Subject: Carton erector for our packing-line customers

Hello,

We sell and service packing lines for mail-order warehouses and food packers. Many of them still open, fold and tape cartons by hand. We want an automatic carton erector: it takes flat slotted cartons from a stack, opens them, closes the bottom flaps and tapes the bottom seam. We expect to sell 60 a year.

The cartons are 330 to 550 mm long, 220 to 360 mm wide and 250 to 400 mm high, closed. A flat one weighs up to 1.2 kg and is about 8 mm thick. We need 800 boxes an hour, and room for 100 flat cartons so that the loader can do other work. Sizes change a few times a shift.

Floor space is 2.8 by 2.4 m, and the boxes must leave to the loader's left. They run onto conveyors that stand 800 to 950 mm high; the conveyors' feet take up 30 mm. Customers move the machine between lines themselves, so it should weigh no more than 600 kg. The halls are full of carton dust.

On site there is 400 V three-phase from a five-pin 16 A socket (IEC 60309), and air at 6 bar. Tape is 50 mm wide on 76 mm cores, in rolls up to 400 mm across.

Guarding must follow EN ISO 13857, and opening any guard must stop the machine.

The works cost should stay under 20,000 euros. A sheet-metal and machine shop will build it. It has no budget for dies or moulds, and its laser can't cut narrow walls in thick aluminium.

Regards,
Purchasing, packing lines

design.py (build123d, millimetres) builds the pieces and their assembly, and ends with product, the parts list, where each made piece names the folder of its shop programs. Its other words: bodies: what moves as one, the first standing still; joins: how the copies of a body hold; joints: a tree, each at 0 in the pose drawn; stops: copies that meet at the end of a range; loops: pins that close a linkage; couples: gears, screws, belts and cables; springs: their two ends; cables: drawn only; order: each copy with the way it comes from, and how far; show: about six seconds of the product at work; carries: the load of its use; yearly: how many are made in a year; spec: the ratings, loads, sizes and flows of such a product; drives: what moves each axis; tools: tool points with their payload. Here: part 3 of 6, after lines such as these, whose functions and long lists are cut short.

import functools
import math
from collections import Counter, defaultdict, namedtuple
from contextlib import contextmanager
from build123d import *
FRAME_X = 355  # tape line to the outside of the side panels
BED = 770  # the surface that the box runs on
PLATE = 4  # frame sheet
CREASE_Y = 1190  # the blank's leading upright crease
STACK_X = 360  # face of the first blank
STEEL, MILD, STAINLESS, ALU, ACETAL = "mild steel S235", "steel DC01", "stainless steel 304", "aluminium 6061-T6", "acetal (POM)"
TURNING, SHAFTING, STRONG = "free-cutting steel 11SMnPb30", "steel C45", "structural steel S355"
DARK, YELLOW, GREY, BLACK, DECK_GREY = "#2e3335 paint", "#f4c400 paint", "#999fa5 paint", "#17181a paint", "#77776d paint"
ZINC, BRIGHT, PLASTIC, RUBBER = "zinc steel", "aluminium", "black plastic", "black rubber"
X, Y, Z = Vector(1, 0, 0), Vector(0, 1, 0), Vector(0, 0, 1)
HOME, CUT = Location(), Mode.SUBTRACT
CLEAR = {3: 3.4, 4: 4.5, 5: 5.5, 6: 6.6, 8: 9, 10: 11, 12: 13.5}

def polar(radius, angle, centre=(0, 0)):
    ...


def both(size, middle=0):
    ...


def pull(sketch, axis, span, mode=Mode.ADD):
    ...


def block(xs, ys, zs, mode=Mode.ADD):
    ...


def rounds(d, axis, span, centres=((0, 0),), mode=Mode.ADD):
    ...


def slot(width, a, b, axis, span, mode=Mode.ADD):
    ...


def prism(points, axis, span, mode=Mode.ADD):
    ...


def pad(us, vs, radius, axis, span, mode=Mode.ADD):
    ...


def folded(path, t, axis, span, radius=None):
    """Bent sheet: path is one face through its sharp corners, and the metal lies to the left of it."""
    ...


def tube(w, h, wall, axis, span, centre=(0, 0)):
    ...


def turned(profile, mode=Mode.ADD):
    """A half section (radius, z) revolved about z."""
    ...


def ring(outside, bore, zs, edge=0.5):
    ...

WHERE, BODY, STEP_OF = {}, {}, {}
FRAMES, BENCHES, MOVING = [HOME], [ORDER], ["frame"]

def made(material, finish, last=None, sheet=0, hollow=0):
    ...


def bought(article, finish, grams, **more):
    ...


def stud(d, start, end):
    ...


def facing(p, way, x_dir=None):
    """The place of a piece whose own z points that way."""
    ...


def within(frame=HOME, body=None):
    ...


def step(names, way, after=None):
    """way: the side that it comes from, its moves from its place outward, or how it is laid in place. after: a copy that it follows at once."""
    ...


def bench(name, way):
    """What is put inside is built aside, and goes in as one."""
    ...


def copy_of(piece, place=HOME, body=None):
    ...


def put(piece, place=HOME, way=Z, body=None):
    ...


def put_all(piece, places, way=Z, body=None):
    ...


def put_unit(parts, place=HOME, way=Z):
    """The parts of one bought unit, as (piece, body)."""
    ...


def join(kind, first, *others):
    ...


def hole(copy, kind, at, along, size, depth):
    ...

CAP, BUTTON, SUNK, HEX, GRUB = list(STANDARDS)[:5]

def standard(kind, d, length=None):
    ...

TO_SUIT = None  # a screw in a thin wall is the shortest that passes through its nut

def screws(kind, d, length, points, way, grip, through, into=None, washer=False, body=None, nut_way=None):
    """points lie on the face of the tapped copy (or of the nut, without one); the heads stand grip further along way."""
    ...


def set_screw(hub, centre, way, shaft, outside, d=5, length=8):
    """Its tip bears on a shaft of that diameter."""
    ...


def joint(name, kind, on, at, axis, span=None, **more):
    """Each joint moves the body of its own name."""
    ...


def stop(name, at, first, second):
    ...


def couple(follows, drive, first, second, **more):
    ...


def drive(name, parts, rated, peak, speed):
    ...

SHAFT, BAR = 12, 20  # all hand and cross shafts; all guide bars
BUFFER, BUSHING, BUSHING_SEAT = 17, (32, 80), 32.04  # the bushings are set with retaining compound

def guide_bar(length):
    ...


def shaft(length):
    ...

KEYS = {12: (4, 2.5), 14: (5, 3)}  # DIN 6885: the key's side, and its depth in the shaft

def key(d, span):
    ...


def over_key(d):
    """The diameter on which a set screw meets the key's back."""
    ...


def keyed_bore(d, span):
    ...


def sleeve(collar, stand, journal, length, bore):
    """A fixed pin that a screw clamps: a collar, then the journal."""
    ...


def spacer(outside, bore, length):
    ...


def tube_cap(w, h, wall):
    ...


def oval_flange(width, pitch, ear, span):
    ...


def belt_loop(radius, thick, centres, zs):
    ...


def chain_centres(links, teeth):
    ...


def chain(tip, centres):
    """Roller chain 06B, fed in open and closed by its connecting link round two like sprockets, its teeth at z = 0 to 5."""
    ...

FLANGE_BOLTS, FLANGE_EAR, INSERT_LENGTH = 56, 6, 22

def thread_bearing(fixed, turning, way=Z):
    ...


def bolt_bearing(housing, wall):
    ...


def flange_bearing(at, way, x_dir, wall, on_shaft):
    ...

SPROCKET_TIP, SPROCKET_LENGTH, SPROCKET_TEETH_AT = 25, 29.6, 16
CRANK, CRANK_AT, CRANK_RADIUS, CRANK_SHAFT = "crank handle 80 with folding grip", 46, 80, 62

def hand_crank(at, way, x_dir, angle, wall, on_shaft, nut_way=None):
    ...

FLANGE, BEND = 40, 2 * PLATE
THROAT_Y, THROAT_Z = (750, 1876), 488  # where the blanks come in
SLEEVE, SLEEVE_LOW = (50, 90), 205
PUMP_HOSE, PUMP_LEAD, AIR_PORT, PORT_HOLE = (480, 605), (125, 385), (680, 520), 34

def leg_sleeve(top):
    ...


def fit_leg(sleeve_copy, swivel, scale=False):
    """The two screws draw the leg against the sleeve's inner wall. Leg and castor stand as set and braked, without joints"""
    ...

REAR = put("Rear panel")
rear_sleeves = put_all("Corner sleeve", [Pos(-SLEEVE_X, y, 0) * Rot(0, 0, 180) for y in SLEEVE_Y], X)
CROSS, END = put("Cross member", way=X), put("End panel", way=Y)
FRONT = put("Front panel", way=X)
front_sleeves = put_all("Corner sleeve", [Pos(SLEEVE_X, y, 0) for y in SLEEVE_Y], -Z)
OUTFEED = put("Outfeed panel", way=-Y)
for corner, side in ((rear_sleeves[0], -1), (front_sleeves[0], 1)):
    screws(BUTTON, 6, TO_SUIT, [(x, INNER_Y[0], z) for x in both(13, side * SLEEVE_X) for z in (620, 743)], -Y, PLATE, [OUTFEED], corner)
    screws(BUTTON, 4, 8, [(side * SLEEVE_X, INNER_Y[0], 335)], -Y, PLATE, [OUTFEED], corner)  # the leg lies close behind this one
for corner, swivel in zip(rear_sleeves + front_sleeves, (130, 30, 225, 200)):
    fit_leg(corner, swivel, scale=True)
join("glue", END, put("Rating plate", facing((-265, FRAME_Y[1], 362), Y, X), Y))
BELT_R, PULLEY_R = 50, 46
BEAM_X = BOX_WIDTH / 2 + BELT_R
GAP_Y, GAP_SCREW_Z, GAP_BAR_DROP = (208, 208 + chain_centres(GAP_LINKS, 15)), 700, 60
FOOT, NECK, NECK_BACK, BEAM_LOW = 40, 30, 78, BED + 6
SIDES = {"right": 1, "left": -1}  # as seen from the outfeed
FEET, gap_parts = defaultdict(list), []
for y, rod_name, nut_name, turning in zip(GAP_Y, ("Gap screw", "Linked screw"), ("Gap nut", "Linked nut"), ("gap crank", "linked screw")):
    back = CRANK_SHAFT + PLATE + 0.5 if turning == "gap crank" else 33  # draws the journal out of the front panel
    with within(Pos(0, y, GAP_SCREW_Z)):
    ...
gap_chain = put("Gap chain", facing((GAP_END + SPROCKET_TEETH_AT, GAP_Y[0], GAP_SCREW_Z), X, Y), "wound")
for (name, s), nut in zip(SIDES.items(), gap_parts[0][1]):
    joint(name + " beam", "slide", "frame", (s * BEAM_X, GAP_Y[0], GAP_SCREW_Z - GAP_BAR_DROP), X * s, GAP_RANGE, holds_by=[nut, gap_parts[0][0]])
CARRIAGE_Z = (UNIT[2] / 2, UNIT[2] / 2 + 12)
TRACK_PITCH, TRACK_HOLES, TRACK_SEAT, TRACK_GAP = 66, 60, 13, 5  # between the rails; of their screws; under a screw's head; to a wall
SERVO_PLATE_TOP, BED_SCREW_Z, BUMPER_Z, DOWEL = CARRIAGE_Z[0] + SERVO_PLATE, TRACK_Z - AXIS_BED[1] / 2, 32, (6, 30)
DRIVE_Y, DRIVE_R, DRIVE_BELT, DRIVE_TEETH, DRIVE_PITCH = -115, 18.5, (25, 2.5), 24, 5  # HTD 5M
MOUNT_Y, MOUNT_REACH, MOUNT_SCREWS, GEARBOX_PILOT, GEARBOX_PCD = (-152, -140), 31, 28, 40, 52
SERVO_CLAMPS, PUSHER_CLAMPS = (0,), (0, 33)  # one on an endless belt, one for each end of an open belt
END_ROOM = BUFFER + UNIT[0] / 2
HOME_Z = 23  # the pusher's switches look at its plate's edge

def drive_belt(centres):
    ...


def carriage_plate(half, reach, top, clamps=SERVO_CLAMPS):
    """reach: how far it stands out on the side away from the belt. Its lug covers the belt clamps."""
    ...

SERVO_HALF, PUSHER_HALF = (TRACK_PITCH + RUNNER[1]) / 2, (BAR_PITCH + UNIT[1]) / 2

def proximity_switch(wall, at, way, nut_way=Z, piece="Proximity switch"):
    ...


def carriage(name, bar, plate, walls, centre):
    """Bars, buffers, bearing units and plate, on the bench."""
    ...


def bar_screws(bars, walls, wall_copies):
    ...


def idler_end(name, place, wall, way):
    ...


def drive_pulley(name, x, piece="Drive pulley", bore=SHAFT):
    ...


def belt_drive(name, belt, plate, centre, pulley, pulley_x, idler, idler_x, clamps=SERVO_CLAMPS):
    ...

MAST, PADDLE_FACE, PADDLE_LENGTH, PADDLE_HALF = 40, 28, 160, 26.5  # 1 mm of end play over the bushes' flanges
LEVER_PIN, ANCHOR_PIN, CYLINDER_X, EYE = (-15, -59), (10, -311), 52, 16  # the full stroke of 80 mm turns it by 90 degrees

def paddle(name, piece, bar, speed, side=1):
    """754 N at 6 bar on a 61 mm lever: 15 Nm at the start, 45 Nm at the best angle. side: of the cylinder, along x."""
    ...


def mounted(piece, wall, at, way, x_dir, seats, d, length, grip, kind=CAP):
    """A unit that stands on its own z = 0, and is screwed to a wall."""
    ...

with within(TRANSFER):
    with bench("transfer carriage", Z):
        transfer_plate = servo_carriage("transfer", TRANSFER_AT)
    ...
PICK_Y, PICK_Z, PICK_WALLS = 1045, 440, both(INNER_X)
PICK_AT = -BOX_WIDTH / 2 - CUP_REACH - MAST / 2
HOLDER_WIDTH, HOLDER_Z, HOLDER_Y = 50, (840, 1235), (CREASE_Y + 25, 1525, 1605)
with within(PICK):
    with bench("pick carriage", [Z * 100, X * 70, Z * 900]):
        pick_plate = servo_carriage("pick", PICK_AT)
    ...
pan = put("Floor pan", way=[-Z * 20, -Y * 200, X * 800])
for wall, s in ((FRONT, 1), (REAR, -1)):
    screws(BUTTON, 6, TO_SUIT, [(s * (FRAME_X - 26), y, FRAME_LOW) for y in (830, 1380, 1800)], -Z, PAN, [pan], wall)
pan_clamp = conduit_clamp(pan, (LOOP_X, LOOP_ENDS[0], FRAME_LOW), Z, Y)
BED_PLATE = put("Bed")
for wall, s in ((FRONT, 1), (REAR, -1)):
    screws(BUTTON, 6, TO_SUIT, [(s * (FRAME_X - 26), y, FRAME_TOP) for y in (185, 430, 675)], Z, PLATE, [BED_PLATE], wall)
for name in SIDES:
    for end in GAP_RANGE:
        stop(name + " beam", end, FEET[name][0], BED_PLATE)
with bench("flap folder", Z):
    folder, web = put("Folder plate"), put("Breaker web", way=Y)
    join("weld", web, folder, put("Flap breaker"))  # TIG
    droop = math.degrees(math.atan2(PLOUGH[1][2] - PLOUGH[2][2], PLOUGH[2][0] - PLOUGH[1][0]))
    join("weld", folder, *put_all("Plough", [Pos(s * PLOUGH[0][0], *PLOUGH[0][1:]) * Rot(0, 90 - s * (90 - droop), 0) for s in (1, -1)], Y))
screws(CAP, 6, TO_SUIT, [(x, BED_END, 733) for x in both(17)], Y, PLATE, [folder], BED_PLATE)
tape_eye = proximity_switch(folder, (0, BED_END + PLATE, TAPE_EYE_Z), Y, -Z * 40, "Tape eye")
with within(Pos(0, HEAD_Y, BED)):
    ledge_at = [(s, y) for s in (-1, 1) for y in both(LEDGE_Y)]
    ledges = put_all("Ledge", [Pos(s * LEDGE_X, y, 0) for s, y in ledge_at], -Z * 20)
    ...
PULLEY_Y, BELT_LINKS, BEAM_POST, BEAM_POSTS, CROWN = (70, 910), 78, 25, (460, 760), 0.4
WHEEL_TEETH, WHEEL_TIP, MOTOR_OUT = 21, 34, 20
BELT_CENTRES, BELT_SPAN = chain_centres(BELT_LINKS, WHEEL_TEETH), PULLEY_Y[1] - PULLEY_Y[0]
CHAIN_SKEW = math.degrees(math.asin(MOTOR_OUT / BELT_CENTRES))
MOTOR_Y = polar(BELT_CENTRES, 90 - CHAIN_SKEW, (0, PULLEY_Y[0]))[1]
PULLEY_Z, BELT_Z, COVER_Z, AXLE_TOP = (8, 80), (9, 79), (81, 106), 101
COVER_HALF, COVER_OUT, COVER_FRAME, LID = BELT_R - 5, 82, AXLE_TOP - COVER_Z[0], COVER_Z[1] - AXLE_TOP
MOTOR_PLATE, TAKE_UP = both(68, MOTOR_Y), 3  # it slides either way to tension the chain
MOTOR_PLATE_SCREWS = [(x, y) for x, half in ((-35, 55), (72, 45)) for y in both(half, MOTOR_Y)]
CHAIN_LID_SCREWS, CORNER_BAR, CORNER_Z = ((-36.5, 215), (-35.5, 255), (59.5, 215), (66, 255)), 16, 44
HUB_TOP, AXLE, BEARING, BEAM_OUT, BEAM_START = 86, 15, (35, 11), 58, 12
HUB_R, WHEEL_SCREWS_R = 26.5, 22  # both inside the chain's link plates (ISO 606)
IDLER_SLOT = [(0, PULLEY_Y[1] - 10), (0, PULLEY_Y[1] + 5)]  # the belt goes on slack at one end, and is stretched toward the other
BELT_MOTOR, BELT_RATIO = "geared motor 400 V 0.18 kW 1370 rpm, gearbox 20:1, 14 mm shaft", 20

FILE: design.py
@bought(f"roller chain 06B, {BELT_LINKS} links with connecting link", "blackened steel", 300)
def make_belt_chain():
    return chain(WHEEL_TIP, BELT_CENTRES)


@bought("endless grip belt 70 x 1960, red rubber", "#a3262c plastic", 690, material="rubber")
def make_side_belt():
    with BuildPart() as p:
        belt_loop(PULLEY_R, BELT_R - PULLEY_R, BELT_SPAN, BELT_Z)
    return p.part


# The four cover plates are drawn for the right beam, round their middle planes, and are turned over for the left.
COVER_GREY = "#3a3a38 paint"


def chain_case(end, zs):
    """From the round end over the drive pulley, widening outward to the motor."""
    rounds(2 * COVER_HALF, "z", zs, [(0, PULLEY_Y[0])])
    prism([(-COVER_HALF, PULLEY_Y[0]), (COVER_HALF, PULLEY_Y[0]), (COVER_OUT, MOTOR_PLATE[0] - TAKE_UP), *end], "z", zs)


@made(ALU, COVER_GREY)
def make_cover_frame():
    with BuildPart() as p:
        zs, a, idler = both(COVER_FRAME / 2), COVER_HALF, PULLEY_Y[1]
        chain_case([(COVER_OUT, MOTOR_PLATE[1], 8), (a, MOTOR_PLATE[1], 6), (a, idler), (-a, idler)], zs)
        rounds(2 * a, "z", zs, [(0, idler)])
        slot(2 * WHEEL_TIP + 12, (0, PULLEY_Y[0]), (MOTOR_OUT, MOTOR_Y + TAKE_UP), "z", zs, CUT)  # for the chain
        slot(64, *IDLER_SLOT, "z", zs, CUT)  # for the idler's hub
    return p.part


@made(ALU, COVER_GREY)
def make_belt_cover():
    with BuildPart() as p:
        zs, idler = both(LID / 2), PULLEY_Y[1]
        block(both(COVER_HALF), (MOTOR_PLATE[1] + TAKE_UP, idler), zs)
        rounds(2 * COVER_HALF, "z", zs, [(0, idler)])
        slot(CLEAR[8], *IDLER_SLOT, "z", zs, CUT)
    return p.part


@made(ALU, COVER_GREY)
def make_chain_lid():
    with BuildPart() as p:
        chain_case([(-COVER_HALF, MOTOR_PLATE[0] - TAKE_UP)], both(LID / 2))
    return p.part


@made(ALU, COVER_GREY)
def make_motor_plate():
    with BuildPart() as p:
        zs = both(LID / 2)
        pad((-COVER_HALF, COVER_OUT), MOTOR_PLATE, 8, "z", zs)
        rounds(40.1, "z", zs, [(MOTOR_OUT, MOTOR_Y)], CUT)
        for x, y in MOTOR_PLATE_SCREWS:
            slot(CLEAR[6], (x, y - TAKE_UP), (x, y + TAKE_UP), "z", zs, CUT)
    return p.part


@bought(BELT_MOTOR, "#a9aaa6 paint", 5200)
def make_belt_motor():  # z = 0 is its flange, and the terminal box lies toward +y
    with BuildPart() as p:
        turned([(0, -4), (19.97, -4), (19.97, 0), (46, 0), (46, 12), (56, 18), (56, 26), (50, 26), (50, 120), (60, 120), (61, 168, 10), (50, 186, 6), (0, 186)])
        for k in range(15):
            prism([polar(59, 12 * k + a) for a in (-1.6, 1.6, 178.4, 181.6)], "z", (26, 120))
        with BuildSketch(Plane.XY.offset(186)):
            with GridLocations(13, 13, 5, 5):
                Rectangle(9, 9)
        extrude(amount=-3, mode=CUT)
        pad(both(36), (36, 108), 6, "y", (45, 92))
        rounds(18, "x", both(46), [(76, 60)])
        rounds(14.1, "z", (-4, 20), mode=CUT)
    return p.part


@bought(BELT_MOTOR, "steel", 65)
def make_belt_motor_shaft():
    with BuildPart() as p:
        ring(14, 0, (end := HUB_TOP - 20 - COVER_Z[1], 20))
        key(14, (end + 2, end + 24))
    return p.part


def belt_unit(name, s):
    """1370 rpm / 20 on a 96 mm pitch circle: 21 m/min; 1.25 Nm x 20 x 0.85: 21 Nm."""
    turning, turn_over = [name + " belt", name + " belt idler"], Rot(0, 90 - 90 * s, 0)
    with bench(name + " beam", Z):
        tray = put(name.capitalize() + " beam")
        lug = put("Tension lug", Pos(0, PULLEY_Y[1] - 36, 0), -Z)
        join("weld", tray, lug)
        axles = put_all("Pulley axle", [Pos(0, y, 0) for y in PULLEY_Y])
        screws(BUTTON, 8, 20, [(0, PULLEY_Y[0], PLATE)], -Z, PLATE, [tray], axles[0])
        screws(CAP, 8, 20, [(0, PULLEY_Y[1], PLATE)], -Z, PLATE, [], axles[1])
        hole(lug, "tapped", (0, PULLEY_Y[1] - 41, -6.5), Y, 6, 12)
        with bench(name + " tension screw", -Y * 50):
            put(standard(HEX, 6, 45), facing((0, PULLEY_Y[1] - 6.5 - 45, -6.5), -Y))
            put(standard("Nut", 6), facing((0, PULLEY_Y[1] - 41, -6.5), -Y), Y * 50)
        posts = put_all("Beam post", [Pos(0, y, 0) for y in BEAM_POSTS])
        for post, y in zip(posts, BEAM_POSTS):
            screws(BUTTON, 8, 20, [(0, y, PLATE)], -Z, PLATE, [tray], post)
        x, y = s * (BEAM_OUT - PLATE), BEAM_START + PLATE
        corner = put("Corner bar", Pos(x - s * CORNER_BAR / 2, y + CORNER_BAR / 2, CORNER_Z) * turn_over)
        screws(BUTTON, 4, 10, [(x - s * 11, y, z) for z in both(14, CORNER_Z)], -Y, PLATE, [tray], corner)
        screws(BUTTON, 4, 10, [(x, y + 11, z) for z in (CORNER_Z, *both(25, CORNER_Z))], X * s, PLATE, [tray], corner)
        middle = sum(PULLEY_Y) / 2
        backing = put("Belt backing", Pos(0, middle, 0) * Rot(0, 0, 90 - 90 * s))
        screws(BUTTON, 6, TO_SUIT, [(-s * 27, middle + dy, PLATE) for dy in (-300, 0, 300)], Z, 3, [backing], tray)
    for foot, y in zip(FEET[name], GAP_Y):
        screws(CAP, 6, 20, [(x, y - NECK_BACK, 0) for x in both(10)], Z, PLATE, [tray], foot)
    pulleys = []
    for axle, y, body in zip(axles, PULLEY_Y, turning):
        with within(Pos(0, y, 0)):
            with bench(body, Z):
                pulleys.append(put("Belt pulley", body=body))
                for z, way in ((PULLEY_Z[0], -Z), (HUB_TOP - BEARING[1], Z)):
                    inner, outer = put_unit([("Inner ring", None), ("Outer ring", body)], Pos(0, 0, z), way)
                    join("press", pulleys[-1], outer)
                    join("press", axle, inner)
                if body == turning[0]:
                    wheel = put("Plate wheel", Pos(0, 0, HUB_TOP), body=body)
                    screws(CAP, 4, 12, [(*polar(WHEEL_SCREWS_R, 90 * k), HUB_TOP) for k in range(4)], Z, 5, [wheel], pulleys[0])
            put("Axle ring", Pos(0, 0, HUB_TOP))
            joint(body, "hinge", MOVING[-1], (0, 0, 0), Z * s)
    belt = put("Side belt", Pos(0, PULLEY_Y[0], 0) * Rot(0, 0, 90))
    on_frame = Pos(0, 0, AXLE_TOP + LID / 2) * turn_over
    frame, cover = put("Cover frame", Pos(0, 0, AXLE_TOP - COVER_FRAME / 2) * turn_over), put("Belt cover", on_frame)
    for post, y in zip(posts, BEAM_POSTS):
        screws(BUTTON, 8, 40, [(0, y, COVER_Z[0])], Z, COVER_FRAME + LID, [cover, frame], post)
    screws(BUTTON, 8, 20, [(0, PULLEY_Y[1], AXLE_TOP)], Z, LID, [], axles[1])
    with bench(name + " motor", Z):
        carrier = put("Motor plate", on_frame)
        with within(Pos(s * MOTOR_OUT, MOTOR_Y, 0)):
            motor = put_unit([("Belt motor", None), ("Belt motor shaft", name + " motor")], Pos(0, 0, COVER_Z[1]))
            screws(BUTTON, 6, 16, [(*polar(32.5, 45 + 90 * k), COVER_Z[1]) for k in range(4)], -Z, LID, [carrier], motor[0])
            sprocket = put("Motor sprocket", Pos(0, 0, HUB_TOP), -Z, name + " motor")
            set_screw(sprocket, (0, 0, HUB_TOP - 12), Y, 14, 34, 6, 10)
            joint(name + " motor", "hinge", MOVING[-1], (0, 0, 0), Z * s)
    links = put("Belt chain", Pos(0, PULLEY_Y[0], HUB_TOP) * Rot(0, 0, 90 - s * CHAIN_SKEW), "threaded")  # from above, before the lid
    screws(CAP, 6, 25, [(s * x, y, AXLE_TOP) for x, y in MOTOR_PLATE_SCREWS], Z, LID, [], frame, washer=True)
    lid = put("Chain lid", on_frame)
    screws(BUTTON, 5, 25, [(s * x, y, AXLE_TOP) for x, y in CHAIN_LID_SCREWS], Z, LID, [lid], frame)
    screws(BUTTON, 8, 20, [(0, PULLEY_Y[0], AXLE_TOP)], Z, LID, [lid], axles[0])
    couple(name + " motor", turning[0], sprocket, wheel, belt=links)
    couple(turning[1], turning[0], pulleys[1], pulleys[0], belt=belt)
    drive(turning[0], motor, 21, 42, 1370 / BELT_RATIO * 6)
    return tray


# The right beam carries the curved guide, which starts to fold the blank open as it is drawn back. As set, a box of 400 mm
# swings past it with 4 mm to spare before the stack; for boxes under 250 mm it slides 100 mm toward the crease.
# It is drawn clamped at the back of its slot, without a joint
GUIDE_CENTRE, GUIDE_R, GUIDE_ARC, GUIDE_HEIGHT = (-317, 734), 420, (6, 47), 96
GUIDE_SCREWS, GUIDE_SCREW_X, GUIDE_SHIFT = (820, 850), 34, 100
SQUARE_Z, SQUARE_SCREWS = BED + 145, (1095, 1130)
SQUARE = Pos(MAST, CREASE_Y - PADDLE_FACE, SQUARE_Z) * Plane((0, 0, 0), x_dir=-Z, z_dir=Y).location


def sector(inner, outer, angles):
    with BuildSketch(mode=Mode.PRIVATE) as s:
        with BuildLine():
            for r in (inner, outer):
                CenterArc(GUIDE_CENTRE, r, angles[0], angles[1] - angles[0])
            for a in angles:
                Line(polar(inner, a, GUIDE_CENTRE), polar(outer, a, GUIDE_CENTRE))
        make_face()
    return s.sketch


@made(STAINLESS, "stainless steel")
def make_entry_guide():
    with BuildPart() as p:
        pull(sector(GUIDE_R - 2, GUIDE_R, GUIDE_ARC), "z", (0, GUIDE_HEIGHT))
        for a, turn in zip(GUIDE_ARC, (-90, 90)):  # the rolls leave a straight at each end
            ends = [polar(r, a, GUIDE_CENTRE) for r in (GUIDE_R - 2, GUIDE_R)]
            prism(ends + [polar(15, a + turn, e) for e in ends[::-1]], "z", (0, GUIDE_HEIGHT))
    return p.part


@made(STAINLESS, "stainless steel")
def make_guide_web():
    with BuildPart() as p:
        pull(sector(GUIDE_R - 35, GUIDE_R, (GUIDE_ARC[0], 39)), "z", (-3, 0))
        pad((20, 72), (GUIDE_SCREWS[0] - GUIDE_SHIFT - 12, 890), 5, "z", (-3, 0))
        slot(CLEAR[6], (GUIDE_SCREW_X, GUIDE_SCREWS[0] - GUIDE_SHIFT), (GUIDE_SCREW_X, GUIDE_SCREWS[1]), "z", (-3, 0), CUT)
    return p.part


@made(ALU, BRIGHT)
def make_squaring_bar():
    with BuildPart() as p:
        block(both(MAST / 2), both(MAST / 2), (ANCHOR_PIN[1] - 20, 20))
    return p.part


@made(ALU, BRIGHT)
def make_squaring_bracket():
    with BuildPart() as p:
        block(both(MAST / 2), (SQUARE_SCREWS[0] - 15, CREASE_Y), both(MAST / 2, SQUARE_Z))
    return p.part


for name, s in SIDES.items():
    with within(Pos(s * BEAM_X, 0, BEAM_LOW), name + " beam"):
        tray = belt_unit(name, s)
        if s > 0:
            with bench("entry guide", X):
                web = put("Guide web")
                join("weld", web, put("Entry guide"))
            screws(BUTTON, 6, TO_SUIT, [(GUIDE_SCREW_X, y, 0) for y in GUIDE_SCREWS], -Z, 3, [], tray)

# The squaring arm rides on the pick head, at the box's corner. It folds the front panel to 90 degrees, and lies back to let the box go.
with within(Pos(PICK_AT, 0, 0), "pick"):
    with bench("squaring arm", Z):
        bracket, bar = put("Squaring bracket"), put("Squaring bar", SQUARE, X)
        screws(CAP, 8, 55, [(MAST / 2, y, SQUARE_Z) for y in SQUARE_SCREWS], -X, MAST, [bracket], bar)
        with within(SQUARE):
            squaring_cylinder = paddle("squaring arm", "Paddle", bar, 225, -1)
    screws(CAP, 8, 65, [(0, CREASE_Y, z) for z in both(10, SQUARE_Z)], Y, HOLDER_WIDTH, [holders[0]], bracket)
# ================================================================ magazine base
BASE_X, BASE_Y, BASE_Z, BASE_FLANGE = (FRAME_X, 1820), (735, 1780), (295, 490), 60
BASE_LEG_X = (525, BASE_X[1] - PLATE - SLEEVE[0] / 2)
BASE_LEG_Y = (BASE_Y[0] + PLATE + SLEEVE[1] / 2, BASE_Y[1] - PLATE - SLEEVE[1] / 2)
HATCH_X, HATCH_Z, HATCH_BOLTS = (945, 1695), (305, 378), (995, 1315, 1635)
JACK_X, JACK_Y, JACK_FLOOR, JACK_OFFSET, LIFT = (430, 1685), 1365, BASE_Z[0] + 2 * PLATE, 20, 100
JACK_SHAFT_Z, LIFT_PIN_Y, LINE_START = JACK_FLOOR + 30, (1070, 1630), 385
DECK_LINKS, JACK_CHANNEL = 54, 50  # a chain links two rows of jacks, so that the deck can't roll; half a channel's width
JACK_ROWS = {"deck crank": JACK_Y, "linked shaft": JACK_Y - chain_centres(DECK_LINKS, 15)}  # their shafts
SPINDLE_Y, DECK_SPROCKET_X = [y - JACK_OFFSET for y in JACK_ROWS.values()], JACK_X[1] + JACK_CHANNEL + 2
JACK = "screw jack with hollow worm shaft, lead screw Tr18x4, 4:1, 100 mm stroke"


def base_side(y, inward):
    with BuildPart() as p:
        lip, xs = y + inward * BASE_FLANGE, (BASE_X[0] + PLATE, BASE_X[1] - PLATE)
        folded([(lip, BASE_Z[1]), (y, BASE_Z[1]), (y, BASE_Z[0]), (lip, BASE_Z[0])][::inward], PLATE, "x", xs)
        for z in BASE_Z:
            block((BASE_X[1] - BASE_FLANGE - 2, BASE_X[1]), (y, lip), both(BEND + 1, z), CUT)
        block(both(SLEEVE[0] / 2 + 2, BASE_LEG_X[0]), (y, lip), both(BEND + 1, BASE_Z[0]), CUT)
        for x in both(160, HATCH_BOLTS[1]):  # hand holes
            pad(both(130, x), (322, 366), 10, "y", (y, lip), CUT)
        rounds(8, "y", (y, lip), [(1148 + 42 * k, z) for k in range(5) for z in (412, 459)], CUT)
    return p.part


@made(STEEL, DARK, sheet=PLATE)
def make_base_near_side():
    return base_side(BASE_Y[0], 1)


@made(STEEL, DARK, sheet=PLATE)
def make_base_far_side():
    return base_side(BASE_Y[1], -1)


@made(STEEL, DARK, sheet=PLATE)
def make_base_end():
    with BuildPart() as p:
        x, lip = BASE_X[1], BASE_X[1] - BASE_FLANGE
        block((x - PLATE, x), BASE_Y, (BASE_Z[0] + BEND + 1, BASE_Z[1] - BEND - 1))
        folded([(x, BASE_Z[1] - 20), (x, BASE_Z[1]), (lip, BASE_Z[1])], PLATE, "y", (BASE_Y[0] + 5, BASE_Y[1] - 5))
        folded([(lip, BASE_Z[0]), (x, BASE_Z[0]), (x, BASE_Z[0] + 20)], PLATE, "y", (BASE_LEG_Y[0] + 50, BASE_LEG_Y[1] - 50))
        rounds(SHAFT + 4, "x", (lip, x), [(JACK_Y, JACK_SHAFT_Z)], CUT)
    return p.part


@made(STEEL, DARK)
def make_base_head():
    with BuildPart() as p:
        block((BASE_X[0], BASE_X[0] + PLATE), BASE_Y, (BASE_Z[0], THROAT_Z))
        heads = [(y, PICK_Z + z) for y in both(TRACK_PITCH / 2, PICK_Y) for z in (BED_SCREW_Z, BUMPER_Z)] + [(PICK_Y, PICK_Z + BED_SCREW_Z)]
        heads += [(PICK_Y + sum(MOUNT_Y) / 2, z) for z in both(MOUNT_SCREWS, PICK_Z)]
        rounds(18, "x", BASE_X, heads, CUT)
        rounds(PORT_HOLE, "x", BASE_X, [MAGAZINE_PORT], CUT)
        rounds(SHAFT + 4, "x", BASE_X, [(JACK_ROWS["linked shaft"], JACK_SHAFT_Z)], CUT)  # that shaft's way in
    return p.part


@made(STEEL, DARK)
def make_jack_channel():
    with BuildPart() as p:
        low, w = JACK_FLOOR - PLATE, JACK_CHANNEL
        folded([(-w, low + 64), (-w, low), (w, low), (w, low + 64)], PLATE, "y", (BASE_Y[0] + 12, BASE_Y[1] - 12))
        rounds(SHAFT + 4, "x", both(w), [(y, JACK_SHAFT_Z) for y in JACK_ROWS.values()], CUT)
        rounds(BUSHING[0] + 0.5, "z", (low, JACK_FLOOR), [(0, y) for y in (*LIFT_PIN_Y, *SPINDLE_Y)], CUT)
    return p.part


@made(STEEL, DARK)
def make_base_sleeve():
    return leg_sleeve(BASE_Z[1] - 10)


@made(STEEL, DARK)
def make_hatch():
    with BuildPart() as p:
        pad(HATCH_X, HATCH_Z, 5, "y", both(1.5))
    return p.part


SUBFRAME_LOW = 440
JACK_HEAD = SUBFRAME_LOW - JACK_FLOOR


@bought(JACK, "#40566e paint", 1100)
def make_jack_housing():  # the spindle is z
    with BuildPart() as p:
        pad(both(32), (-42, 46), 8, "z", (0, 60))
        rounds(36, "z", (60, JACK_HEAD - 24))
        rounds(18.1, "z", (0, JACK_HEAD), mode=CUT)
        rounds(20.1, "x", both(32), [(JACK_OFFSET, 30)], CUT)
    return p.part


@bought(JACK, "steel", 650)
def make_jack_spindle():
    with BuildPart() as p:
        turned([(0, -LIFT - 6), (13, -LIFT - 6), (13, -LIFT), (9, -LIFT), (9, JACK_HEAD - 24), (20, JACK_HEAD - 24), (20, JACK_HEAD), (0, JACK_HEAD)])
    return p.part


@bought(JACK, "steel", 150)
def make_jack_worm():
    with BuildPart() as p:
        rounds(20, "x", both(44), [(JACK_OFFSET, 30)])
        rounds(SHAFT, "x", both(44), [(JACK_OFFSET, 30)], CUT)
    return p.part


@bought("linear ball bushing LMH20 with oval flange", "steel", 160)
def make_flanged_bushing():
    with BuildPart() as p:
        oval_flange(36, 44, 11, (0, 8))
        ring(BUSHING[0], 0, (-34, 1))
        rounds(BAR + 0.04, "z", (-34, 8), mode=CUT)
    return p.part


@made(SHAFTING, "steel")
def make_line_shaft():
    return shaft(BASE_X[1] + CRANK_SHAFT - LINE_START)


LINKED_SHAFT = math.ceil(DECK_SPROCKET_X + SPROCKET_LENGTH - LINE_START)


@made(SHAFTING, "steel")
def make_linked_shaft():
    return shaft(LINKED_SHAFT)


@bought(f"roller chain 06B, {DECK_LINKS} links with connecting link", "blackened steel", 210)
def make_deck_chain():
    return chain(SPROCKET_TIP, chain_centres(DECK_LINKS, 15))


def jack_row(turning, piece, way):
    """A jack in each channel and a sprocket, and the shaft that is pushed through them. Gives the jacks, the shaft and the sprocket."""
    y, row = JACK_ROWS[turning], []
    for channel, x in zip(channels, JACK_X):
        with within(Pos(x, y - JACK_OFFSET, JACK_FLOOR)):
            row.append(put_unit([("Jack housing", "frame"), ("Jack spindle", "deck"), ("Jack worm", turning)]))
            screws(HEX, 8, 16, [(u, -30, 0) for u in both(18)], -Z, PLATE, [channel], row[-1][0])
    wheel = put("Sprocket", facing((DECK_SPROCKET_X, y, JACK_SHAFT_Z), X, Z), [Z * 60, -X * 20, Z * 200], turning)
    rod = put(piece, facing((LINE_START, y, JACK_SHAFT_Z), X), way, turning)
    for jack, x in zip(row, JACK_X):
        set_screw(jack[2], (x + 38, y, JACK_SHAFT_Z), Z, SHAFT, 20, 5, 5)
    set_screw(wheel, (DECK_SPROCKET_X + 8, y, JACK_SHAFT_Z), Z, SHAFT, 30)
    return row, rod, wheel


MAGAZINE_PORT = (1500, 400)
hole(FRONT, "plain", (FRAME_X, *MAGAZINE_PORT), -X, PORT_HOLE, PLATE)
with bench("magazine base", X):
    BASE_NEAR, base_head = put("Base near side"), put("Base head", way=-X)
    channels = put_all("Jack channel", [Pos(x, 0, 0) for x in JACK_X], Y)
    with bench("base far side", Y):
        BASE_FAR = put("Base far side")
    with bench("base end", X):
        base_end = put("Base end")
    base_sleeves = put_all("Base sleeve", [Pos(x, y, 0) for x in BASE_LEG_X for y in BASE_LEG_Y], -Z)
    for side, sleeves in ((BASE_NEAR, base_sleeves[0::2]), (BASE_FAR, base_sleeves[1::2])):
        join("weld", side, base_head, base_end, *channels, *sleeves)
    for corner, swivel in zip(base_sleeves, (None, None, 240, 275)):  # the inner legs have no castors
        fit_leg(corner, swivel)
    linked_jacks, _, linked_sprocket = jack_row("linked shaft", "Linked shaft", -X * (LINKED_SHAFT + 30))
for corner, y in zip(base_sleeves[2:], BASE_LEG_Y):  # they draw the end plate to the sleeves for welding
    screws(BUTTON, 6, 8, [(BASE_X[1] - PLATE, y, z) for z in (353, 412)], X, PLATE, [base_end], corner)
screws(HEX, 8, TO_SUIT, [(FRAME_X, y, z) for y in (830, 1260, 1690) for z in (380, 420)], X, PLATE, [base_head], FRONT)
for side, y, out in ((BASE_NEAR, BASE_Y[0], -Y), (BASE_FAR, BASE_Y[1], Y)):
    hatch = put("Hatch", Pos(Vector(0, y, 0) + out * 1.5), out)
    screws(HEX, 8, TO_SUIT, [(x, y, 355) for x in HATCH_BOLTS], out, 3, [hatch], side, washer=True)
for channel, x in zip(channels, JACK_X):
    for y in LIFT_PIN_Y:
        bushing = put("Flanged bushing", Pos(x, y, JACK_FLOOR) * Rot(0, 0, 90))
        screws(CAP, 5, 20, [(x, v, JACK_FLOOR - PLATE) for v in both(22, y)], Z, 8 + PLATE, [bushing, channel])
jacks, line_shaft, line_sprocket = jack_row("deck crank", "Line shaft", X)
deck_chain = put("Deck chain", facing((DECK_SPROCKET_X + SPROCKET_TEETH_AT, JACK_ROWS["linked shaft"], JACK_SHAFT_Z), X, Y), "wound")
hand_crank((BASE_X[1], JACK_Y, JACK_SHAFT_Z), X, Y, 0, base_end, line_shaft)
joint("deck", "slide", "frame", (JACK_X[0], JACK_Y - JACK_OFFSET, JACK_FLOOR), Z, (0, LIFT), holds_by=jacks[0][:2])
for turning, y in JACK_ROWS.items():
    joint(turning, "hinge", "frame", (JACK_X[1], y, JACK_SHAFT_Z), X)
couple("deck crank", "deck", jacks[1][2], jacks[1][1], ratio=360, unit=True)
couple("linked shaft", "deck crank", linked_sprocket, line_sprocket, belt=deck_chain)
for end in (0, LIFT):
    stop("deck", end, jacks[0][1], jacks[0][0])

# ================================================================ magazine deck and pusher
DECK, DECK_SHEET, DECK_SKIRT, DECK_X = 565, 3, 497, (STACK_X + 1, 1749)
DECK_Y = {"near": (758, 1195), "far": (1915, 1285)}  # outer edge, inner edge
PUSHER_Y, PUSHER_Z, PUSHER_WALLS, PUSHER_DRIVE_X = 1240, 520, (DECK_X[0] + DECK_SHEET + PLATE, 1596), 1625
PUSHER_AT, PUSHER = PUSHER_WALLS[1] - END_ROOM, Pos(0, PUSHER_Y, PUSHER_Z)
STRINGER_Y, STRINGER, STRIP, STRIP_Y = (1020, 1440), (40, 60), (12, 6), (925, 1125, 1335, 1545, 1755)
UPRIGHT_X, RAIL, RAIL_TOP, RAIL_X = (385, 1775), (30, 40), 897, (STACK_X + PLATE, 1800)
GUIDE_Y = {"near": 795, "far": 1855}
GUIDE_RANGE = {"near": (-20, 180), "far": (-350, 0)}
FINGER_SCREWS, WEAR_STRIP = (425, 455), ((390, 1130), 1380, (50, 5))
UPRIGHT_D, TONGUE = 20, (11, 14, 2.9)  # the tongues of the nuts run in the deck's slots
CROSS_SHAFT_Y, GEARMOTOR_Y = (DECK_Y["near"][0] - INSERT_LENGTH - 1, DECK_Y["far"][0] + INSERT_LENGTH + 1), 905
GEARMOTOR = "worm geared motor 24 V 60 W 25 rpm 10 Nm with keyed hollow shaft"
POST_X, SOCKETS, SOCKET_PITCH, SOCKET, POST_D = 1540, 7, 102, (56, 80, 25), 35  # boss, its height, floor
CROSSHEAD_Z, CROSSHEAD_FOOT, TAIL_X = DECK + STRIP[1] + 4, (110, 18), 175
CROSSHEAD_HALF = (SOCKETS - 1) / 2 * SOCKET_PITCH + SOCKET[0] / 2 + 1


def guide_slot(name, x, zs):
    low, high = (GUIDE_Y[name] + end for end in GUIDE_RANGE[name])
    block(both(TONGUE[0] / 2 + 0.15, x), (low - TONGUE[1] / 2, high + TONGUE[1] / 2), zs, CUT)


def member(x, reach, far_end, top):
    """A web across the magazine, with a foot toward +x for the two jacks and the lift pins."""
    with BuildPart() as p:
        prism([(772, top), (772, 500), (800, 500), (800, 480), (1000, SUBFRAME_LOW + 12), (1715, SUBFRAME_LOW + 12), (1715, 500), (far_end, 500), (far_end, top)], "x", (x, x + PLATE))
        folded([(x, SUBFRAME_LOW + 20), (x, SUBFRAME_LOW), (x + reach, SUBFRAME_LOW)], PLATE, "y", (1000, 1715))
    return p.part


@made(STEEL, DARK, sheet=PLATE)
def make_front_member():
    return member(PUSHER_WALLS[0] - PLATE, 100, 1866, DECK - 2 * DECK_SHEET - 1)


@made(STEEL, DARK)
def make_rear_member():
    with BuildPart() as p:
        add(member(PUSHER_WALLS[1], 120, 1903, DECK - DECK_SHEET))
        pad(both(17, PUSHER_Y + DRIVE_Y), both(25, PUSHER_Z), 3, "x", both(10, PUSHER_WALLS[1]), CUT)
    return p.part


BEARING_LUGS = (DRIVE_Y - 40, DRIVE_Y + 24)  # their inner faces: the pusher's pulley runs between two bearings 90 mm apart


@made(STEEL, DARK, sheet=PLATE)
def make_bearing_lug():  # the cross shaft is laid in through its slot
    with BuildPart() as p:
        x, low, high, tip = PUSHER_WALLS[1] + PLATE - PUSHER_DRIVE_X, SUBFRAME_LOW + PLATE - PUSHER_Z, 40, 26
        prism([(x, low + 8), (x + 8, low), (tip, low), (tip, high, 8), (x, high)], "y", both(PLATE / 2))
        slot(SHAFT + 4, (0, 0), (2 * tip, 0), "y", both(PLATE / 2), CUT)
    return p.part


JACK_PAD = (50, 300, 8)


@made(STEEL, DARK)
def make_jack_pad():  # spreads the load of two jacks along the member's foot
    with BuildPart() as p:
        block(both(JACK_PAD[0] / 2), both(JACK_PAD[1] / 2), (0, JACK_PAD[2]))
    return p.part


@made(STEEL, DARK, hollow=3)
def make_stringer():
    with BuildPart() as p:
        tube(*STRINGER, 3, "x", PUSHER_WALLS, (0, DECK - DECK_SHEET - STRINGER[1] / 2))
    return p.part


LIFT_PIN = 280  # with the deck at its highest it still stands 9 mm out of its bushing


@bought(f"hardened shaft 20 h6 x {LIFT_PIN}, one end tapped M10", "chrome", 680)
def make_lift_pin():
    return guide_bar(LIFT_PIN)


@bought("hardened shaft 20 h6 x 1228, both ends tapped M10", "chrome", 3000)
def make_pusher_bar():
    return guide_bar(PUSHER_WALLS[1] - PUSHER_WALLS[0])


@bought("toothed belt HTD 5M, 25 wide, open length 2570", RUBBER, 250)
def make_pusher_belt():
    return drive_belt(PUSHER_DRIVE_X - PUSHER_WALLS[0] - MOUNT_REACH)


@made(ALU, BRIGHT)
def make_pusher_neck():
    with BuildPart() as p:
        block(both(25), both(20), (PUSHER_Z + CARRIAGE_Z[1], CROSSHEAD_Z))
    return p.part


@made(ALU, BRIGHT)
def make_pusher_plate():
    return carriage_plate(PUSHER_HALF, PUSHER_HALF, CARRIAGE_Z[1], PUSHER_CLAMPS)


SOCKET_Y = [SOCKET_PITCH * (k - (SOCKETS - 1) / 2) for k in range(SOCKETS)]


@made(ALU, "#c9c9c2 paint")
def make_crosshead():
    with BuildPart() as p:
        r, high, floor, back, thick = SOCKET[0] / 2, *SOCKET[1:], *CROSSHEAD_FOOT
        prism([(-r, -CROSSHEAD_HALF), (back, -CROSSHEAD_HALF, 25), (back, CROSSHEAD_HALF, 25), (-r, CROSSHEAD_HALF)], "z", (0, thick))
        wall = [(-r, CROSSHEAD_HALF), (-r, -CROSSHEAD_HALF), (-8, -CROSSHEAD_HALF)]
        for y in SOCKET_Y:
            wall += [(-8, y - r + 2, 12 * (y > SOCKET_Y[0])), (r, y - r + 8, 17), (r, y + r - 8, 17), (-8, y + r - 2, 12 * (y < SOCKET_Y[-1]))]
        prism([*wall[:3], *wall[4:-1], (-8, CROSSHEAD_HALF)], "z", (thick, high))
        rounds(POST_D + 0.2, "z", (floor, high), [(0, y) for y in SOCKET_Y], CUT)
    return p.part


def pusher_post(length):
    with BuildPart() as p:
        ring(POST_D, 0, (0, length), 1.5)
    return p.part


@made(ALU, BRIGHT)
def make_pusher_post():
    return pusher_post(425)


@made(ALU, BRIGHT)
def make_short_post():
    return pusher_post(363)


@bought("knurled knob 30 with M8 x 12 stud", PLASTIC, 14, threads=stud(8, (0, 0, 0), (0, 0, -12)))
def make_pinch_knob():
    with BuildPart() as p:
        turned([(0, -12), (4, -12), (4, 0), (8, 0), (8, 3), (15, 4), (15, 13, 3), (0, 13)])
    return p.part


@made(ALU, BRIGHT)
def make_tail_bar():
    with BuildPart() as p:
        block(both(15), both(CROSSHEAD_HALF), (12, 18))
    return p.part


@made(ALU, BRIGHT)
def make_tail_link():
    with BuildPart() as p:
        block((60, TAIL_X + 15), both(15), (18, 24))
    return p.part


@made(ACETAL, PLASTIC)
def make_shoe():
    with BuildPart() as p:
        block(both(20), both(20), (DECK + STRIP[1] + 0.2 - CROSSHEAD_Z, 12))
    return p.part


HANDLE_PITCH = 94


@bought("bow handle 94 mm, polyamide, M6 inserts", PLASTIC, 35)
def make_handle():  # along x, standing on z = 0
    with BuildPart() as p:
        a = HANDLE_PITCH / 2
        prism([(-a - 8, 0), (-a - 8, 22, 6), (-a + 8, 40, 6), (a - 8, 40, 6), (a + 8, 22, 6), (a + 8, 0), (a - 8, 0), (a - 8, 20, 4), (a - 15, 30, 4), (15 - a, 30, 4), (8 - a, 20, 4), (8 - a, 0)], "y", both(10))
    return p.part


def handle(on, at, way, along, grip):
    with within(facing(at, way, along)):
        bow = put("Handle", body=BODY[on])
        screws(BUTTON, 6, 10 if grip < 5 else 25, [(x, 0, 0) for x in both(HANDLE_PITCH / 2)], -Z, grip, [on], bow)


CROSS_SHAFT, KEY_LENGTH = CROSS_SHAFT_Y[1] - CROSS_SHAFT_Y[0], 25


@bought(f"keyed shaft 12 h9, C45, keyway 4 P9, cut to {CROSS_SHAFT}", "steel", 970)
def make_cross_shaft():
    with BuildPart() as p:
        add(shaft(CROSS_SHAFT))
        block((SHAFT / 2 - KEYS[SHAFT][1], SHAFT), both(KEYS[SHAFT][0] / 2), (0, CROSS_SHAFT), CUT)
    return p.part


@bought("parallel key DIN 6885 B 4 x 4 x 25", "steel", 3)
def make_shaft_key():
    with BuildPart() as p:
        key(SHAFT, both(KEY_LENGTH / 2))
    return p.part


BUTTON_BODY = 32


@bought("push button 22 mm, 24 V, with ring nut", "chrome", 35, threads=[{"male": True, "d": 22, "pitch": 1.5, "from": [0, 0, 0], "to": [0, 0, -16]}])
def make_jog_button():
    with BuildPart() as p:
        turned([(0, -BUTTON_BODY), (10, -BUTTON_BODY), (10, -16), (11, -16), (11, 0), (14.5, 0), (14.5, 9, 2), (10.5, 9), (10.5, 7), (0, 7)])
    return p.part


@bought("ring nut M22x1.5", PLASTIC, 4, threads=[{"male": False, "d": 22, "pitch": 1.5, "from": [0, 0, 0], "to": [0, 0, 7]}])
def make_ring_nut():
    return spacer(29, 22, 7)


GEARMOTOR_FACE = PUSHER_WALLS[1] + PLATE - PUSHER_DRIVE_X


@bought(GEARMOTOR, BLACK, 1700)
def make_pusher_motor():  # its output is y
    with BuildPart() as p:
        prism([(GEARMOTOR_FACE, -40), (50, -40, 6), (50, 36, 14), (GEARMOTOR_FACE, 36)], "y", both(28))
        rounds(56, "z", (-150, -40), [(20, 0)])
        rounds(24.1, "y", both(28), mode=CUT)
    return p.part


@bought(GEARMOTOR, "steel", 200)
def make_pusher_motor_hub():
    with BuildPart() as p:
        rounds(24, "z", (-28, 42))
        keyed_bore(SHAFT, (-28, 42))
    return p.part


def deck_plate(name):
    with BuildPart() as p:
        (outer, inner), t = DECK_Y[name], DECK_SHEET
        s, zone, zs = (1 if name == "near" else -1), 2 * t + 1, (DECK - t, DECK)
        start = DECK_X[0] + zone if s > 0 else 425  # the far plate clears a post
        front = (outer + zone, 1060) if s > 0 else (1320, 1872)
        block((start, DECK_X[1] - zone), (outer + s * zone, inner), zs)
        block((DECK_X[0] + zone, start + 20), (front[s < 0], inner), zs)
        folded([(outer + 20 * s, DECK), (outer, DECK), (outer, DECK_SKIRT)][::s], t, "x", (start, DECK_X[1] - zone))
        folded([(DECK_X[0] + 20, DECK), (DECK_X[0], DECK), (DECK_X[0], DECK - 45)], t, "y", front)
        folded([(DECK_X[1], DECK - 45), (DECK_X[1], DECK), (DECK_X[1] - 20, DECK)], t, "y", (outer + s * zone, inner))
        guide_slot(name, UPRIGHT_X[0], zs)
        rounds(SHAFT + 8, "y", (outer, outer + s * t), [(PUSHER_DRIVE_X, PUSHER_Z)], CUT)
    return p.part


@made(STEEL, DECK_GREY, sheet=DECK_SHEET)
def make_near_deck():
    return deck_plate("near")


@made(STEEL, DECK_GREY, sheet=DECK_SHEET)
def make_far_deck():
    return deck_plate("far")


def end_rail(name):
    with BuildPart() as p:
        x = DECK_X[1]
        folded([(x + 52, DECK - 21), (x + 52, DECK), (x, DECK), (x, DECK - 45)], DECK_SHEET, "y", DECK_Y[name])
        guide_slot(name, UPRIGHT_X[1], (DECK - DECK_SHEET, DECK))
    return p.part


@made(STEEL, BLACK)
def make_near_end_rail():
    return end_rail("near")


@made(STEEL, BLACK)
def make_far_end_rail():
    return end_rail("far")


def strip(start):
    with BuildPart() as p:
        block((start, DECK_X[1] - 8), both(STRIP[0] / 2), (DECK, DECK + STRIP[1]))
    return p.part


@made(STAINLESS, "stainless steel")
def make_long_strip():
    return strip(DECK_X[0])


@made(STAINLESS, "stainless steel")
def make_short_strip():
    return strip(440)


@made(ACETAL, "#d9cfae plastic")
def make_wear_strip():
    with BuildPart() as p:
        xs, y, (w, t) = WEAR_STRIP
        block(xs, both(w / 2, y), (DECK, DECK + t))
    return p.part


LIP_X, LIP_SCREWS, STACK_EYE, STACK_EYE_SCREWS = DECK_X[0] - 3, (1350, 1530), (1440, DECK - 22), 12.7


@made(STAINLESS, "stainless steel")
def make_gate_lip():  # stands 10 mm above the strips, and holds the first blank's foot until the cups draw it over
    with BuildPart() as p:
        top, low = DECK + STRIP[1] + 10, DECK - 47
        prism([(1325, low, 4), (1560, low, 4), (1560, top, 6), (1216, top, 6), (1216, DECK - 7, 4), (1325, DECK - 7, 4)], "x", (LIP_X, DECK_X[0]))
    return p.part


@bought("photoelectric switch 24 V PNP with background suppression, set to 45 mm", PLASTIC, 20)
def make_stack_eye():  # looks up past the lip at the first blank, from under its path
    with BuildPart() as p:
        prism([(-12, 0), (16, 0), (19, 13), (-12, 13)], "x", both(16))
    return p.part


with within(body="deck"):
    with bench("subframe", Z * LIFT_PIN):
        members = [put("Front member")]
        stringers = put_all("Stringer", [Pos(0, y, 0) for y in STRINGER_Y], X)
        members.append(put("Rear member", way=X))
        for part in members:
            join("weld", part, *stringers)
        jack_pads = put_all("Jack pad", [Pos(x, sum(SPINDLE_Y) / 2, SUBFRAME_LOW + PLATE) for x in JACK_X], Z * 20)
        for part, jack_pad, x in zip(members, jack_pads, JACK_X):
            join("weld", part, jack_pad)
            for y in LIFT_PIN_Y:
                screws(BUTTON, 10, 20, [(x, y, SUBFRAME_LOW)], Z, PLATE, [part], put("Lift pin", facing((x, y, SUBFRAME_LOW), -Z), -Z))
        with within(PUSHER):
            lugs = put_all("Bearing lug", [Pos(PUSHER_DRIVE_X, y + s * PLATE / 2, 0) for y, s in zip(BEARING_LUGS, (-1, 1))], Z)
            join("weld", members[1], *lugs)
            low_stack = proximity_switch(members[0], (PUSHER_WALLS[0] - PLATE, 0, HOME_Z), -X)
            idler, _ = idler_end("pusher", Pos(PUSHER_WALLS[0] + MOUNT_REACH, 0, 0), members[0], Z)
            with bench("pusher carriage", Z):
                pusher_plate, bars = carriage("pusher", "Pusher bar", "Pusher plate", PUSHER_WALLS, PUSHER_AT)
                with within(Pos(POST_X, 0, -PUSHER_Z), "pusher"):
                    neck, crosshead = put("Pusher neck"), put("Crosshead", Pos(0, 0, CROSSHEAD_Z))
                    screws(CAP, 8, 45, [(x, 0, CROSSHEAD_Z) for x in both(14)], -Z, CROSSHEAD_Z - PUSHER_Z - CARRIAGE_Z[0], [pusher_plate, neck], crosshead)
                    handle(crosshead, (85, 0, CROSSHEAD_Z + 18), Z, Y, 18)
            bar_screws(bars, PUSHER_WALLS, members)
            with bench("cross shaft", X):
                cross_shaft = put("Cross shaft", facing((PUSHER_DRIVE_X, CROSS_SHAFT_Y[0] - PUSHER_Y, 0), Y, X), body="pusher pulley")
                put("Shaft key", facing((PUSHER_DRIVE_X, DRIVE_Y - 14, 0), Y, X), X * 10, "pusher pulley")
                pulley = drive_pulley("pusher", PUSHER_DRIVE_X)
                seats = [facing((PUSHER_DRIVE_X, y + s * PLATE, 0), Y * s, Z) for y, s in zip(BEARING_LUGS, (-1, 1))]
                housings = []
                for seat, reach in zip(seats, (400, 820)):
                    with within(seat):
                        housings.append(thread_bearing("deck", "pusher pulley", Z * reach))
                with within(Pos(PUSHER_DRIVE_X, GEARMOTOR_Y - PUSHER_Y, 0)):
                    put("Shaft key", facing((0, 29, 0), Y, X), X * 10, "pusher pulley")
                    step(pusher_motor := [copy_of("Pusher motor"), copy_of("Pusher motor hub", facing((0, 0, 0), Y, X), "pusher pulley")], -Y)
                    set_screw(pusher_motor[1], (0, 35, 0), Z, SHAFT, 24, 5, 6)
                    set_screw(pusher_motor[1], (0, 35, 0), X, over_key(SHAFT), 24, 4, 4)
            for seat, housing, lug in zip(seats, housings, lugs):
                with within(seat):
                    bolt_bearing(housing, lug)
            pusher_home = proximity_switch(members[1], (PUSHER_WALLS[1] + PLATE, 0, HOME_Z), X, -Z)
            screws(BUTTON, 6, 16, [(PUSHER_WALLS[1] + PLATE, GEARMOTOR_Y - PUSHER_Y + v, w) for v, w in ((-18, 24), (18, 24), (0, -24))], -X, PLATE, [members[1]], pusher_motor[0])
            belt_drive("pusher", "Pusher belt", pusher_plate, PUSHER_AT, pulley, PUSHER_DRIVE_X, idler, PUSHER_WALLS[0] + MOUNT_REACH, PUSHER_CLAMPS)
            drive("pusher", pusher_motor, 520, 700, 50)  # 10 Nm on 19.1 mm, and a full stack drags with 450 N; the driver's current limit; 25 rpm x 120 mm
    for row, y in zip((jacks, linked_jacks), SPINDLE_Y):
        for part, jack_pad, jack, x in zip(members, jack_pads, row, JACK_X):
            screws(BUTTON, 10, 25, [(x, y, SUBFRAME_LOW)], Z, PLATE + JACK_PAD[2], [jack_pad, part], jack[1])
    DECKS, jog_buttons = {}, []
    for name, out, stringer, y in zip(DECK_Y, (-Y, Y), stringers, STRINGER_Y):
        outer, inner = DECK_Y[name]
        with bench(name + " deck", [Z * 3.6, out * 700]):
            plate = put(name.capitalize() + " deck")
            for v in (v for v in STRIP_Y if min(outer, inner) < v < max(outer, inner)):
                runner = put("Long strip" if abs(v - PUSHER_Y) < 150 else "Short strip", Pos(0, v, 0))
                screws(SUNK, 5, TO_SUIT, [(x, v, DECK) for x in (470, 1080, 1690)], Z, STRIP[1], [runner], plate)
            if name == "far":
                screws(SUNK, 5, TO_SUIT, [(x, WEAR_STRIP[1], DECK) for x in both(330, sum(WEAR_STRIP[0]) / 2)], Z, WEAR_STRIP[2][1], [put("Wear strip")], plate)
                hole(plate, "plain", (WEAR_STRIP[0][1] + 55, y, DECK), -Z, 16, DECK_SHEET)
            rail = put(name.capitalize() + " end rail", way=X)
            screws(BUTTON, 6, TO_SUIT, [(DECK_X[1], v, DECK - 33) for v in (outer - out.Y * 40, (outer + inner) / 2, inner + out.Y * 40)], X, DECK_SHEET, [rail], plate)
            with within(facing((1505, outer, PUSHER_Z), out)):  # it runs the pusher back for loading
                hole(plate, "plain", (0, 0, 0), -Z, 22.5, DECK_SHEET)
                jog_buttons.append(put("Jog button"))
                put("Ring nut", facing((0, 0, -DECK_SHEET), -Z), -Z * 40)
        screws(BUTTON, 6, TO_SUIT, [(x, y, DECK - DECK_SHEET) for x in (480, 927, 1400)], Z, DECK_SHEET, [plate], stringer)
        screws(BUTTON, 6, TO_SUIT, [(DECK_X[0] + DECK_SHEET, v, DECK - 33) for v in {"near": (800, 980), "far": (1820,)}[name]], -X, DECK_SHEET, [plate], members[0])
        flange_bearing((PUSHER_DRIVE_X, outer, PUSHER_Z), out, X, plate, cross_shaft)
        DECKS[name] = (plate, rail)
    lip = put("Gate lip", way=-X)
    screws(BUTTON, 6, TO_SUIT, [(DECK_X[0] + DECK_SHEET, y, DECK - 33) for y in LIP_SCREWS], -X, DECK_X[0] + DECK_SHEET - LIP_X, [lip, DECKS["far"][0]], members[0])
    stack_eye = mounted("Stack eye", lip, (LIP_X, *STACK_EYE), -X, -Y, [(x, 0) for x in both(STACK_EYE_SCREWS)], 3, 16, 13)
    for y in both(STACK_EYE_SCREWS, STACK_EYE[0]):  # room for the screws' tips
        hole(DECKS["far"][0], "plain", (DECK_X[0], y, STACK_EYE[1]), X, CLEAR[5], DECK_SHEET)

with within(Pos(POST_X, PUSHER_Y, CROSSHEAD_Z), "pusher"):
    with bench("tail", Z):
        tail = put("Tail bar", Pos(TAIL_X, 0, 0))
        for y in STRIP_Y[:4]:
            screws(BUTTON, 5, 16, [(TAIL_X, v, 12) for v in both(11, y - PUSHER_Y)], Z, 6, [tail], put("Shoe", Pos(TAIL_X, y - PUSHER_Y, 0), -Z))
        links = put_all("Tail link", [Pos(0, y, 0) for y in both(160)])
        for link, y in zip(links, both(160)):
            screws(BUTTON, 6, 12, [(TAIL_X, y, 18)], Z, 6, [link], tail)
    for link, y in zip(links, both(160)):
        screws(BUTTON, 6, 16, [(x, y, 18) for x in (72, 96)], Z, 6, [link], crosshead)
    put("Pusher post", Pos(0, 0, SOCKET[2]))
    for y in SOCKET_Y:
        hole(crosshead, "tapped", (SOCKET[0] / 2, y, 55), -X, 8, 12)
    outer_posts = {name: put(piece, Pos(0, SOCKET_Y[k], SOCKET[2]), body=name) for name, piece, k in (("near post", "Short post", 0), ("far post", "Pusher post", -1))}
    pinches = put_all("Pinch knob", [facing((SOCKET[0] / 2 if k % 3 else POST_D / 2 + 12, y, 55), X) for k, y in enumerate(SOCKET_Y)], X * 15)
    for (name, post), k in zip(outer_posts.items(), (0, -1)):  # drawn out, and plugged further in for narrow blanks
        joint(name, "slide", "pusher", (0, SOCKET_Y[k], SOCKET[2]), Z, (0, 400), comes_out=True, holds_by=[pinches[k], post])

# ---------------------------------------------------------------- side guides
ROLLER, ROLLER_PITCH, SLIDE_X = (34, 18), 544, {"near": 1335, "far": 1457}
SHELF, LEVER_AT = (640, 66), (220, 38)
JAW, JAW_GAP, JAW_HEEL = 8, 2, 22  # a strap clamp from its heel screw to the rail: 50 N on the lever press with 800 N, at 190 MPa in jaw and shelf


@made("aluminium 6063-T6", BRIGHT, hollow=3)
def make_guide_rail():
    with BuildPart() as p:
        tube(*RAIL, 3, "x", RAIL_X, (0, RAIL_TOP - RAIL[1] / 2))
    return p.part


@bought("tube plug 30 x 40, polyethylene", PLASTIC, 6, material="HDPE")
def make_rail_cap():
    return tube_cap(*RAIL, 3)


@made(STAINLESS, "stainless steel")
def make_upright():
    with BuildPart() as p:
        rounds(UPRIGHT_D, "z", (DECK, RAIL_TOP - RAIL[1]))
        rounds(CLEAR[8], "z", (DECK, RAIL_TOP), mode=CUT)
    return p.part


TIE_LENGTH = RAIL_TOP - DECK + 14


@bought("knurled clamp knob 26 with M8 tie rod, 346 long", "chrome", 190, threads=stud(8, (0, 0, 20 - TIE_LENGTH), (0, 0, -TIE_LENGTH)))
def make_clamp_knob():
    with BuildPart() as p:
        turned([(0, -TIE_LENGTH), (4, -TIE_LENGTH), (4, 0), (9, 0), (9, 6), (13, 7), (13, 18, 2), (0, 18)])
    return p.part


@made(STEEL, ZINC)
def make_slot_nut():
    with BuildPart() as p:
        block(both(12.5), both(TONGUE[1] / 2), (TONGUE[2] - 12, 0))
        block(both(TONGUE[0] / 2), both(TONGUE[1] / 2), (0, TONGUE[2]))
    return p.part

@made(STAINLESS, "stainless steel")
def make_gate_finger():  # holds the first blank's edge; half of the pusher's 700 N give 70 MPa
    with BuildPart() as p:
        x, y = STACK_X - PLATE, RAIL[0] / 2 + PLATE
        folded([(FINGER_SCREWS[1] + 12, y), (x, y), (x, -RAIL[0] / 2 - 12)], PLATE, "z", both(30))
    return p.part


ROLLER_AT = [(x, z) for x in both(ROLLER_PITCH / 2) for z in both((RAIL[1] + ROLLER[0]) / 2 + 0.15, 0.15)]


@made(STEEL, YELLOW, sheet=PLATE)
def make_slide_web():
    with BuildPart() as p:
        block(both(SHELF[0] / 2), both(PLATE / 2), (-RAIL[1] / 2 - 6, RAIL[1] / 2 - JAW_GAP))
        for x in both(ROLLER_PITCH / 2):
            slot(ROLLER[0], (x, ROLLER_AT[0][1]), (x, ROLLER_AT[1][1]), "y", both(PLATE / 2))
    return p.part


@made(STRONG, YELLOW, sheet=PLATE)
def make_slide_shelf():
    with BuildPart() as p:
        a, w = SHELF[0] / 2, SHELF[1]
        prism([(-a, 0), (a, 0), (a, w + 12, 45), (LEVER_AT[0] - 10, w + 12, 15), (LEVER_AT[0] - 30, w, 15), (-a, w, 45)], "z", both(PLATE / 2))
        with BuildSketch(mode=Mode.PRIVATE) as s:
            SlotArc(Edge.make_circle(26, Plane((a - 48, 32, 0)), -20, 110), 9)
        pull(s.sketch, "z", both(PLATE / 2), CUT)
    return p.part


@made(ACETAL, "#efe8d0 plastic")
def make_slide_roller():
    return spacer(ROLLER[0], 12.1, ROLLER[1])


@made(TURNING, "steel")
def make_roller_pin():
    return sleeve(18, 2, 11.95, ROLLER[1] + 0.4, 8.5)


@made(STRONG, YELLOW)
def make_slide_jaw():
    with BuildPart() as p:
        pad(both(14), (-LEVER_AT[1] - 18, JAW_HEEL + 10), 4, "z", (0, JAW))
    return p.part


@bought("clamp lever 80 with M8 x 20 stud", PLASTIC, 70, threads=stud(8, (0, 0, 0), (0, 0, -20)))
def make_clamp_lever():
    with BuildPart() as p:
        turned([(0, -20), (4, -20), (4, 0), (9, 0), (9, 10), (12, 12), (11, 36, 4), (0, 36)])
        prism([(0, 22), (85, 36, 3), (85, 44, 3), (0, 35)], "y", both(7))
    return p.part
